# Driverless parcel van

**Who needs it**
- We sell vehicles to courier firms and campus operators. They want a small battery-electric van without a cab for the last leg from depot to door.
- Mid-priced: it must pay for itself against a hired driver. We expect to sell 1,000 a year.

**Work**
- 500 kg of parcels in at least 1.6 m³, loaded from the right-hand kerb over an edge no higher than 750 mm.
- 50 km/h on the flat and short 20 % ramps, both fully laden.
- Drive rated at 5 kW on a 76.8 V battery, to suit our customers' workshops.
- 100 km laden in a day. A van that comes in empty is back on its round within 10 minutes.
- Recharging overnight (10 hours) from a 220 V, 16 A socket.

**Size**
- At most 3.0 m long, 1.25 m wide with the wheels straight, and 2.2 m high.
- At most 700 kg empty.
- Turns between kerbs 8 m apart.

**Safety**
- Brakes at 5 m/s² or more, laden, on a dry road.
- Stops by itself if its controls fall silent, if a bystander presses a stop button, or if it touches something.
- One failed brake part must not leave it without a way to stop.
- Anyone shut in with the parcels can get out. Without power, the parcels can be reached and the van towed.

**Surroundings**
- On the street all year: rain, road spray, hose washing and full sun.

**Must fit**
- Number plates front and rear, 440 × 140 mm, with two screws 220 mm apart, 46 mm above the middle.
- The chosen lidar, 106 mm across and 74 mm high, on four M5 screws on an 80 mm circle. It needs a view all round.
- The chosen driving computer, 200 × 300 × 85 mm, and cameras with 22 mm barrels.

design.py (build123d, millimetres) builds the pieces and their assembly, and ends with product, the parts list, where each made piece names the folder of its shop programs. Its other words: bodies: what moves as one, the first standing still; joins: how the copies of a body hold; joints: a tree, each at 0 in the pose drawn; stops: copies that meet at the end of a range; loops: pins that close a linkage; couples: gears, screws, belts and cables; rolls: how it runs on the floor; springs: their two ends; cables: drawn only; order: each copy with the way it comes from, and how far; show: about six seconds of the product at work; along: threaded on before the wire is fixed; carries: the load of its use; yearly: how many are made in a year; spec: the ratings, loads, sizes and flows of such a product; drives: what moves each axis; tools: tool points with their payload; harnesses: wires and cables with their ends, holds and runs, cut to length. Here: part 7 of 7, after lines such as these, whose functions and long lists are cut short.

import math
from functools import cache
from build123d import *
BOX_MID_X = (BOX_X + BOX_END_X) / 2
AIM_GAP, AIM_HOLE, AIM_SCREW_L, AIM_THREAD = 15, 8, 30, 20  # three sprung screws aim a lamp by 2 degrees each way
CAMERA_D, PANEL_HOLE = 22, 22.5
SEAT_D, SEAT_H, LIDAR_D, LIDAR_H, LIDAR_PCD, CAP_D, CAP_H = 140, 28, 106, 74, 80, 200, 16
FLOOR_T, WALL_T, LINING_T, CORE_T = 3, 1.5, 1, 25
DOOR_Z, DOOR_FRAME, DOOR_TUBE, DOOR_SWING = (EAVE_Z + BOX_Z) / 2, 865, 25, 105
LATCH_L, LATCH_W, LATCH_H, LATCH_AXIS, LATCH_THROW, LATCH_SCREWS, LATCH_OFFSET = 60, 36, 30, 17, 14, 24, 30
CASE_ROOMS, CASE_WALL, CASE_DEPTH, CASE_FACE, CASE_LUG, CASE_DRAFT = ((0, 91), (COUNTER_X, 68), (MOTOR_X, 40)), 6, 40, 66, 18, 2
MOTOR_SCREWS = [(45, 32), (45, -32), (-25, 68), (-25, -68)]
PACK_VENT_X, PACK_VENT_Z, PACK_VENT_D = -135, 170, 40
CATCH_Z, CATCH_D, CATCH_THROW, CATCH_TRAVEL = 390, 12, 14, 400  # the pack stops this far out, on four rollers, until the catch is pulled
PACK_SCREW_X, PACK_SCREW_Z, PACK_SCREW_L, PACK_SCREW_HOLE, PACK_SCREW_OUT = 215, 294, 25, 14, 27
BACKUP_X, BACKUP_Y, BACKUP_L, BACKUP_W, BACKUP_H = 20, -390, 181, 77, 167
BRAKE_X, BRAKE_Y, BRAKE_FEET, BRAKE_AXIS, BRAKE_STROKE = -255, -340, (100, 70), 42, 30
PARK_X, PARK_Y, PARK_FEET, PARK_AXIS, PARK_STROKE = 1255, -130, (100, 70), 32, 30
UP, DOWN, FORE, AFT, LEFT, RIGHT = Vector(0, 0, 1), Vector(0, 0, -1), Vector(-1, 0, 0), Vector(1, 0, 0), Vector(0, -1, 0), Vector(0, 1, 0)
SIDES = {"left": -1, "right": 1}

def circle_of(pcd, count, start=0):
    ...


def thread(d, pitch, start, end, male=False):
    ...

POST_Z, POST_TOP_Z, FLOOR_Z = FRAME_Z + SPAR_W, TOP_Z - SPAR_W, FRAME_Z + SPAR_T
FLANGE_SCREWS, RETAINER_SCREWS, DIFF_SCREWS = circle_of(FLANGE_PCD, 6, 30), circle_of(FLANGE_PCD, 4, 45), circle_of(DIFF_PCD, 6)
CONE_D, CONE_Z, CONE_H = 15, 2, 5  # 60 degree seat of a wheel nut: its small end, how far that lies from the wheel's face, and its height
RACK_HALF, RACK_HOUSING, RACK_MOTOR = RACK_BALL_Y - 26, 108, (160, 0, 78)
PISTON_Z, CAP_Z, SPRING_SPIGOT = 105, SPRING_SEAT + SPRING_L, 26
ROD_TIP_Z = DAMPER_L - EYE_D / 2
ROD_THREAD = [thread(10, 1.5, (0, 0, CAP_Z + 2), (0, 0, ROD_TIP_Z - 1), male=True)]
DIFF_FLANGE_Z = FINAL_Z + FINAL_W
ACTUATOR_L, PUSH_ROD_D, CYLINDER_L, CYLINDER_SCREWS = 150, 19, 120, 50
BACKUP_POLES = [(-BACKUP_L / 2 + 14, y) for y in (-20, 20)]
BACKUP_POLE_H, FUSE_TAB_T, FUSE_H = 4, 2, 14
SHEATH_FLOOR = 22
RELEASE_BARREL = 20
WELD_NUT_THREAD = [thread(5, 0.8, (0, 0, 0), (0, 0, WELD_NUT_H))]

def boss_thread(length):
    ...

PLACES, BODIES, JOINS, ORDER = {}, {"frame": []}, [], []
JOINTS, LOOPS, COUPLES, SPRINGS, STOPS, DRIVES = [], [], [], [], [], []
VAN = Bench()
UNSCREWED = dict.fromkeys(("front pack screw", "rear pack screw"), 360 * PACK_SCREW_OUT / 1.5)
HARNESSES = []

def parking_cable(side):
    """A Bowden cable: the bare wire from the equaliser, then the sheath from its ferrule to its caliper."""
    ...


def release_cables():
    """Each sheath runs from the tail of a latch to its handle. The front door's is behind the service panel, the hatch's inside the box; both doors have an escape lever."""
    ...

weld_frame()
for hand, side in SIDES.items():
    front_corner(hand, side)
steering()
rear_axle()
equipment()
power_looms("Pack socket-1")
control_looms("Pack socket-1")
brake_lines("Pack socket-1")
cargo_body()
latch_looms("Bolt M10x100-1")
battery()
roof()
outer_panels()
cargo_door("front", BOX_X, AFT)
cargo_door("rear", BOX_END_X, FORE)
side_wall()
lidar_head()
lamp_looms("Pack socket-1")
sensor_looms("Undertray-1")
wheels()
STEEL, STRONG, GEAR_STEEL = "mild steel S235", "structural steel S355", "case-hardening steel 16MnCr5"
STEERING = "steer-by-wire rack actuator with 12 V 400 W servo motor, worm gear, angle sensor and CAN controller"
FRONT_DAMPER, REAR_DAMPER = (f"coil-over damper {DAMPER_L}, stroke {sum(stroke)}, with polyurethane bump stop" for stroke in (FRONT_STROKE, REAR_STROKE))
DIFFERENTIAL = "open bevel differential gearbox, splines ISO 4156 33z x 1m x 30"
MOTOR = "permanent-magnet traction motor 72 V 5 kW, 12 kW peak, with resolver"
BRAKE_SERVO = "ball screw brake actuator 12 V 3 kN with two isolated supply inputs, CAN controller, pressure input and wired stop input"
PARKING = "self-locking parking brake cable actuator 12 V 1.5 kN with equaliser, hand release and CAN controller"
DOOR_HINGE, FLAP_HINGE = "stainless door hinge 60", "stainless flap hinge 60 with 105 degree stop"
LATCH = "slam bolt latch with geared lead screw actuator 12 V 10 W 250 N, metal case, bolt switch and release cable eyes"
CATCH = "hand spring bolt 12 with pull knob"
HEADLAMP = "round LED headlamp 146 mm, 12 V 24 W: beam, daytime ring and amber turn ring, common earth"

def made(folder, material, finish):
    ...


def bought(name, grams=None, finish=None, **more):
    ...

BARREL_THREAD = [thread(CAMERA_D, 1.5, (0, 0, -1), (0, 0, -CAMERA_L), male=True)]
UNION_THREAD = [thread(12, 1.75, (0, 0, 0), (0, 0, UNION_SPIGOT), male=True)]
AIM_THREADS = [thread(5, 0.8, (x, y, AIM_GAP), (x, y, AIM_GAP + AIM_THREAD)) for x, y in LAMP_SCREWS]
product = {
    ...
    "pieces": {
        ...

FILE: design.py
        "Steering rack": bought(STEERING, 700, "steel", threads=[thread(12, 1.75, (0, side * RACK_HALF, 0), (0, side * (RACK_HALF - 20), 0)) for side in SIDES.values()]),
        "Rack gaiter": bought("steering rack gaiter 44 / 12, 55 to 190 long, with a spring clip on its neck", 70, "black rubber", material="rubber CR"),
        "Gaiter clamp": bought("stainless band clip for a gaiter, 50 x 7", 6, "stainless steel", material="stainless steel 304", flexible=True),

        "Damper eye": bought("top eye for a coil-over damper, M10", 100, "black paint", material="steel C45", threads=[thread(10, 1.5, (0, 0, CAP_Z + 4), (0, 0, ROD_TIP_Z))]),
        "Spring cap": bought("spring cap 76 for a coil-over damper", 140, "zinc steel"),
        "Differential": bought(DIFFERENTIAL, 2600, "blackened steel", threads=[thread(8, 1.25, (x, y, DIFF_FLANGE_Z), (x, y, DIFF_FLANGE_Z + 12)) for x, y in DIFF_SCREWS]),
        "Side gear": bought(DIFFERENTIAL, 280, "steel"),
        "Traction motor": bought(MOTOR, 16000, "aluminium", threads=[thread(8, 1.25, (x, y, CASE_FACE), (x, y, CASE_FACE + 20)) for x, y in MOTOR_SCREWS]),
        "Motor rotor": bought(MOTOR, 7500, "steel"),
        "Key": bought("parallel key DIN 6885 A 6 x 6 x 16", 4, "steel"),
        "Axle seal": bought("radial shaft seal 42 x 56 x 7", 15, "black rubber", material="rubber NBR"),
        "Hub circlip": bought("circlip DIN 472 60 x 2", 11, "blackened steel", material="spring steel", flexible=True),
        "Oil plug": bought("magnetic oil plug M10 with sealing ring", 12, "zinc steel", threads=[thread(10, 1.5, (0, 0, 0), (0, 0, -8), male=True)]),
        "Breather": bought("filler plug with breather M10", 16, "brass", threads=[thread(10, 1.5, (0, 0, 0), (0, 0, -8), male=True)]),
        "Brake actuator": bought(BRAKE_SERVO, 2900, "aluminium", threads=[thread(8, 1.25, (ACTUATOR_L / 2, y, BRAKE_AXIS),
            (ACTUATOR_L / 2 - 14, y, BRAKE_AXIS)) for y in (-CYLINDER_SCREWS / 2, CYLINDER_SCREWS / 2)]),
        "Brake push rod": bought(BRAKE_SERVO, 300, "steel"),
        "Master cylinder": bought("tandem master cylinder 19 mm with reservoir and pressure sensor", 750, "aluminium"),
        "Hose union": bought("bulkhead brake union M12, ports M10 x 1", 35, "zinc steel", threads=UNION_THREAD),
        "Brake valve": bought("in-line brake pressure reducing valve, knee 2 MPa, slope 0.25, bulkhead M12", 100, "zinc steel", threads=UNION_THREAD),
        "Pipe clip": bought("push-in clip for a 4.75 brake pipe", 1, "black plastic", material="PA66"),
        "Parking actuator": bought(PARKING, 1900, "black plastic"),
        "Parking rod": bought(PARKING, 300, "steel"),
        "Earth stud": bought("weld-on earth boss M6 with its screw", 16, "zinc steel", material="mild steel S235"),
        "Backup battery": bought("sealed lead-acid battery 12 V 18 Ah", 5400, "dark grey plastic",
            threads=[thread(5, 0.8, (*BACKUP_POLES[0], BACKUP_H + BACKUP_POLE_H), (*BACKUP_POLES[0], BACKUP_H + BACKUP_POLE_H - 10))]),
        "Pole fuse": bought("battery pole fuse block 32 V, outlets M5 of 80 A and 25 A", 70, "black plastic"),
        "Cell": bought("prismatic LiFePO4 cell 3.2 V 230 Ah", 4150, "#2a62b8 plastic", material="aluminium 3003-H14"),
        "Cell pad": bought("insulating compression pad for prismatic cells, self-adhesive, 1 thick as clamped", 35, "grey rubber", material="foam"),
        "Pack film": bought("flame-retardant insulating film 0.5, cut to size", 150, "black plastic", material="PC V0"),
        "Cell band": bought("endless stainless cell module band 19 x 0.7 in an insulating sleeve", 230, "black plastic", material="stainless steel 304"),
        "Tap fuse": bought("weld-on sense tab with 1 A 125 V fuse", 1, "steel", material="aluminium 1050-H14"),
        "Battery manager": bought("24-cell battery management and protection unit with four thermistor inputs, 100 A time-lag fuse and contactor", 2200, "black plastic"),
        "Pack plug": bought("blind-mate battery connector 200 A with signal pins, pack side", 320, "#e06a12 plastic"),
        "Pack socket": bought("floating blind-mate battery connector 200 A with signal pins, vehicle side", 380, "#e06a12 plastic"),
        "Pack roller": bought("track roller 40 x 16 with M10 stud", 130, "steel", threads=[thread(10, 1.5, (0, 0, 0), (0, 0, -15), male=True)]),
        "Pack handle": bought("bow handle 120", 140, "black plastic"),
        "Pack gasket": bought("EPDM sponge gasket tape, laid as a frame", 30, "black rubber", material="foam"),
        "Pack screw": bought("serrated flange screw DIN 6921 M10 x 25, class 8.8", 30, "zinc steel", threads=[thread(10, 1.5, (0, 0, 0), (0, 0, -PACK_SCREW_L), male=True)]),
        "Pack vent": bought("IP67 battery vent M40 x 1.5 with O-ring, ePTFE breather and burst disc of 4 kPa", 45, "aluminium",
            threads=[thread(PACK_VENT_D, 1.5, (0, 0, -1), (0, 0, -14), male=True)]),
        "Vent nut": bought("serrated panel nut M40 x 1.5", 25, "zinc steel", threads=[thread(PACK_VENT_D, 1.5, (0, 0, 0), (0, 0, 6))]),
        "Terminal base": bought("insulating terminal base for a cell module, steel insert M6", 25, "#e06a12 plastic", material="PA6-GF30 V0",
            threads=[thread(6, 1, (0, 0, 0), (0, 0, -14))]),
        "Terminal screw": bought("hexagon screw M6 x 16 with a captive conical spring washer", 7, "zinc steel", threads=[thread(6, 1, (0, 0, 0), (0, 0, -16), male=True)]),
        "Thermistor": bought("insulated NTC thermistor 10k with leads, for bonding to a cell", 2, "black plastic"),
        "Tie mount": bought("self-adhesive cable tie mount 25 x 25", 2, "black plastic"),
        "Left headlamp": bought(f"{HEADLAMP}, left hand", 650, "#e4ebf2 plastic", threads=AIM_THREADS),
        "Right headlamp": bought(f"{HEADLAMP}, right hand", 650, "#e4ebf2 plastic", threads=AIM_THREADS),
        "Aiming screw": bought("flange screw M5 x 30 with a locking patch", 7, "zinc steel", threads=[thread(5, 0.8, (0, 0, 0), (0, 0, -AIM_SCREW_L), male=True)]),
        "Aiming spring": bought("compression spring DIN 2098 1.6 x 12.5, free length 24, 9.8 N/mm", 3, "zinc steel", material="spring steel"),
        "Lamp gasket": bought("EPDM gasket ring for a 146 mm headlamp", 50, "black rubber", material="rubber EPDM"),
        "Camera": bought("sealed automotive camera module, 22 mm barrel, powered over coax", 45, "dark grey plastic"),
        "Brow camera": bought("sealed fisheye camera module with hood, 22 mm barrel, powered over coax", 70, "#c9cdd2 plastic"),
        "Lidar": bought("spinning lidar, 32 beams, 12 V 12 W, Ethernet", 850, "black plastic",
            threads=[thread(5, 0.8, (x, y, 0), (x, y, 10)) for x, y in circle_of(LIDAR_PCD, 4, 45)]),
        "Antenna": bought("multi-band satellite and 5G antenna with two leads, self-adhesive", 220, "black plastic"),
        "Side repeater": bought("LED side repeater 12 V 1 W, self-adhesive", 30, "#e4ebf2 plastic"),
        "Tail lamp": bought("LED rear lamp cluster 12 V 10 W: tail, stop, amber turn, reverse and reflector, common earth, self-adhesive", 160, "#b01818 plastic"),
        "Plate lamp": bought("LED number plate lamp 12 V 1 W, self-adhesive", 30, "black plastic"),
        "Horn": bought("disc horn 12 V 18 W with strap", 180, "black paint"),
        "Stop button": bought("IP67 emergency stop button 22 mm, latching", 60, "#d01c14 plastic", threads=BARREL_THREAD),
        "Charge inlet": bought("IP67 mains inlet 250 V 16 A with cap and 5 A cap switch", 70, "black plastic", threads=BARREL_THREAD),
        "Front contact edge": bought("safety contact edge 24 x 8 x 780 with lead", 150, "#17191b rubber", material="rubber EPDM"),
        "Rear contact edge": bought("safety contact edge 24 x 8 x 780 with lead, straight", 150, "#17191b rubber", material="rubber EPDM"),
        "Front number plate": bought("number plate 440 x 140, bent to the apron", 160, "#dde6e0 paint", material="aluminium 1050-H14"),
        "Rear number plate": bought("number plate 440 x 140", 160, "#dde6e0 paint", material="aluminium 1050-H14"),
        "Door hinge": bought(DOOR_HINGE, 70, "stainless steel"),
        "Door hinge leaf": bought(DOOR_HINGE, 95, "stainless steel"),
        "Hatch hinge": bought(FLAP_HINGE, 70, "stainless steel"),
        "Hatch hinge leaf": bought(FLAP_HINGE, 75, "stainless steel"),
        "Latch": bought(LATCH, 240, "black paint"),
        "Latch bolt": bought(LATCH, 40, "stainless steel"),
        "Pack catch": bought(CATCH, 130, "zinc steel"),
        "Catch bolt": bought(CATCH, 85, "stainless steel"),
        "Door switch": bought("potted reed switch with leads, self-adhesive, closes within 25 of its magnet", 6, "black plastic"),
        "Door magnet": bought("encased magnet 28 x 14 x 7, self-adhesive", 9, "black plastic"),
        "Release handle": bought("T-handle with M12 barrel and Bowden release cable", 35, "black plastic",
            threads=[thread(12, 1.75, (0, 0, 0), (0, 0, -RELEASE_BARREL), male=True)]),
        "Escape lever": bought("luminous inside door release lever 4 : 1 with Bowden cable", 70, "#d4f0a0 plastic"),
        "Key switch": bought("IP67 key switch 22 mm, 12 V 5 A", 55, "chrome", threads=BARREL_THREAD),
        "Panel nut": bought("serrated panel nut M22 x 1.5", 6, "zinc steel", threads=[thread(CAMERA_D, 1.5, (0, 0, 0), (0, 0, 6))]),
        "Set screw": bought("ISO4026 M6x12"),
        "Washer M20": made("hub_washer", "alloy steel 42CrMo4", "blackened steel"),
        "Mount washer": bought("hardened washer DIN 6340, 10.5 x 28 x 4", 17, "zinc steel"),
        "Differential shim": bought("shim ring DIN 988 60 x 75 x 0.5", 6, "steel"),
        "Counter shim": bought("shim ring DIN 988 37 x 47 x 0.5", 3, "steel"),
        "Dowel": bought("ISO2338 6x16"),
        "Front damper": bought(FRONT_DAMPER, 850, "black paint"),
        "Rear damper": bought(REAR_DAMPER, 850, "black paint"),
        "Front damper rod": bought(FRONT_DAMPER, 170, "chrome", threads=ROD_THREAD),
        "Rear damper rod": bought(REAR_DAMPER, 170, "chrome", threads=ROD_THREAD),
        "Front bump stop": bought(FRONT_DAMPER, 25, "#d8b75a plastic", material="foam"),
        "Rear bump stop": bought(REAR_DAMPER, 50, "#d8b75a plastic", material="foam"),
        "Hub bearing inner": bought("double-row ball bearing DAC306037 2RS", 150, "steel"),
        "Hub bearing outer": bought("double-row ball bearing DAC306037 2RS", 270, "steel"),
        "Axle bearing inner": bought("ball bearing 6207 2RS", 100, "steel"),
        "Axle bearing outer": bought("ball bearing 6207 2RS", 190, "steel"),
        "Differential bearing inner": bought("ball bearing 6009", 90, "steel"),
        "Differential bearing outer": bought("ball bearing 6009", 150, "steel"),
        "Counter bearing inner": bought("BEARING 6204"),
        "Counter bearing outer": bought("BEARING 6204"),
        "Distribution box": bought("IP67 distribution box 96 V with 200 A contactor, precharge and fuses", 2800, "black plastic"),
        "Converter": bought("IP67 DC-DC converter 72 V to 13.8 V 800 W", 2400, "aluminium"),
        "Charger": bought("IP67 on-board charger 220 V to 87.6 V 25 A, fused, with CAN", 4200, "aluminium"),
        "Motor controller": bought("IP67 motor controller 72 V 200 A with CAN", 3900, "aluminium"),
        "Computer": bought("IP65 fanless driving computer 12 V 120 W with inertial unit", 5200, "dark grey paint"),
        "Router": bought("IP65 5G router and satellite receiver, PoE 8 W", 550, "dark grey paint"),
        "Fuse box": bought("sealed fuse box 12 V 100 A with unswitched ways, a key-switched relay and a battery saver with enable input", 1100, "black plastic"),
        "Deck grommet": bought("open grommet 60 for 3 mm sheet", 6, "black rubber", material="rubber EPDM"),
        "Floor grommet": bought("open grommet 20 for 3 mm sheet", 2, "black rubber", material="rubber EPDM"),
        "Mast grommet": bought("open grommet 46 for 3 mm sheet", 5, "black rubber", material="rubber EPDM"),
        "Ceiling grommet": bought("open grommet 20 for 1.5 mm sheet", 2, "black rubber", material="rubber EPDM"),
        "Sheath ferrule": bought("cable adjuster M12 with a socket for a 7 mm Bowden sheath", 38, "zinc steel",
            threads=[thread(12, 1.75, (0, 0, -12), (0, 0, SHEATH_FLOOR - 2), male=True)]),
        "Weld nut": bought("round-base weld nut M5, 16 x 7", 3, "black paint", material=STEEL, threads=WELD_NUT_THREAD),
        "Blind weld nut": bought("closed round-base weld nut M5, 16 x 9", 4, "dark grey paint", material=STEEL, threads=WELD_NUT_THREAD),
        "Weld boss": bought("weld-on threaded spacer M5, 12 x 12", 9, "black paint", material=STEEL, threads=boss_thread(12)),
        "Long weld boss": bought("weld-on threaded spacer M5, 12 x 27", 20, "black paint", material=STEEL, threads=boss_thread(27)),
        "Panel screw": bought("tamper-proof button screw M5 x 14 with a bonded EPDM washer and a locking patch", 4, "stainless steel",
            threads=[thread(5, 0.8, (0, 0, 0), (0, 0, -12), male=True)]),
        "Bolt M12x80": bought("ISO4017 M12x80"),
        "Bolt M10x100": bought("ISO4017 M10x100"),
        "Bolt M8x65": bought("ISO4017 M8x65"),
        "Screw M10x20": bought("ISO4762 M10x20"),
        "Screw M10x18": bought("ISO4762 M10x18"),
        "Screw M8x20": bought("ISO4762 M8x20"),
        "Screw M8x35": bought("ISO4762 M8x35"),
        "Screw M8x100": bought("ISO4762 M8x100"),
        "Screw M5x30": bought("ISO4762 M5x30"),
        "Screw M5x10": bought("ISO4762 M5x10"),
        "Screw M5x12": bought("ISO4762 M5x12"),
        "Screw M5x14": bought("ISO4762 M5x14"),
        "Tapping screw": bought("TAPPING 4.8x16"),
        "Long tapping screw": bought("TAPPING 4.8x22"),
        "Lock nut M5": bought("ISO7040 M5"),
        "Lock nut M8": bought("ISO7040 M8"),
        "Lock nut M10": bought("ISO7040 M10"),
        "Lock nut M12": bought("ISO7040 M12"),
        "Hub nut": bought("ISO10511 M20x1.5"),
        "Wheel nut": bought("wheel nut M12 x 1.5 with 60 degree cone, class 10", 26, "zinc steel", threads=[thread(12, 1.5, (0, 0, 0), (0, 0, CONE_H + 11))]),
        "Jam nut": bought("ISO4035 M12"),
    },
    "bodies": BODIES,
    "joins": JOINS,
    "joints": JOINTS,
    "stops": STOPS,
    "loops": LOOPS,
    "couples": COUPLES,
    "springs": SPRINGS,
    "drives": DRIVES,
    "rolls": {
        "along": list(FORE),
        "wheels": [["left front wheel", "Tyre-1"], ["right front wheel", "Tyre-2"], ["left rear wheel", "Tyre-3"], ["right rear wheel", "Tyre-4"]],
        "driven_by": "left rear wheel",
    },
    "tools": [{"on": "Floor-1", "at": [BOX_MID_X, 0, FLOOR_Z + FLOOR_T], "payload_kg": 500}],
    "carries": [{"on": ["Floor-1"], "newtons": 4900}],
    "cables": [*parking_cable(-1), *parking_cable(1), *release_cables()],
    # Rails: 76.8 V from the pack, 70 A rated and 170 A peak, to the motor controller, the converter (11 A) and from the charger (25 A);
    #   13.8 V from the converter, 55 A, buffered by the backup battery, through the fuse box to steering (25 A), brake (20 A),
    #   computer (9 A), parking actuator (8 A) and the two controllers (5 A each); 220 V from the inlet to the charger, 11 A.
    # Steering, service brake and parking actuator lie on unswitched ways, work down to 9 V and sleep once the van is parked. The service brake has a
    #   second supply straight from the backup battery's pole fuse. The key switch's relay feeds only the computer and the controllers; the battery
    #   saver may open it at 11.8 V only while the bay controller's OUT11 says that the van stands on its parking brake, and keeps it open until the key is turned.
    # Outputs switch the plus side, and each load returns to GND; only the contactor coil is switched below, as the stop loop feeds it.
    # Bay controller: J1 battery saver; J2 four latches with their bolt and door switches; J3 rear lamps, plate lamp, stop loop, rear contact edge;
    #   J4 contactor coil, and CAN to the charger, parking actuator, motor controller and pack. Brake actuator and pack terminate the CAN bus.
    # The stop loop runs through the stop button and the inlet's cap switch, and feeds the contactor coil and the service brake's stop input.
    #   When it opens or loses its 12 V, or the CAN bus is silent for 0.1 s, the drive is cut and the brake actuator by itself ramps to 3 MPa on the master
    #   cylinder's sensor: 0.43 g empty and 0.24 g laden, on four wheels and through the reducing valves, which locks no wheel on a wet road.
    #   The parking actuator follows after 10 s, at rest, and the service brake lets go; the parking actuator's hand release frees a dead van for towing.
    #   Should the brake actuator fail, the bay controller slows the van with the motor and the parking actuator, at 1.2 kN together.
    # The battery manager reads 23 cell taps and four thermistors.
    # Nose controller: J2 beams and daytime rings; J3 turn rings, side repeaters and front contact edge; J4 horn.
    # The computer feeds lidar, router and cameras over their cables.
    "harnesses": HARNESSES,
    "order": ORDER,
    "show": [
        {"move": {"final drive": 180, "steering": 50, "left front suspension": 1.3}, "seconds": 0.9},
        {"move": {"final drive": 360, "steering": 0, "left front suspension": 0}, "seconds": 0.9},
        {"move": {"final drive": 540, "steering": -50, "right front suspension": 1.3}, "seconds": 0.9},
        {"move": {"final drive": 720, "steering": 0, "right front suspension": 0, "service brake": BRAKE_STROKE}, "seconds": 0.9},
        {"move": {"parking brake": PARK_STROKE, "front door latch": LATCH_THROW, "rear door latch": LATCH_THROW, "hatch latch": LATCH_THROW, "pack latch": LATCH_THROW},
            "seconds": 0.5},
        {"move": {"front door": 100, "rear door": 100, "hatch": DOOR_SWING}, "seconds": 1.2},
        {"move": UNSCREWED, "seconds": 0.5},
        {"move": {"battery slide": CATCH_TRAVEL}, "seconds": 1},
    ],
    "spec": {"grams": 600000, "size": [2690, 1090, 1980], "volts": 76.8, "watts": 5000},
}
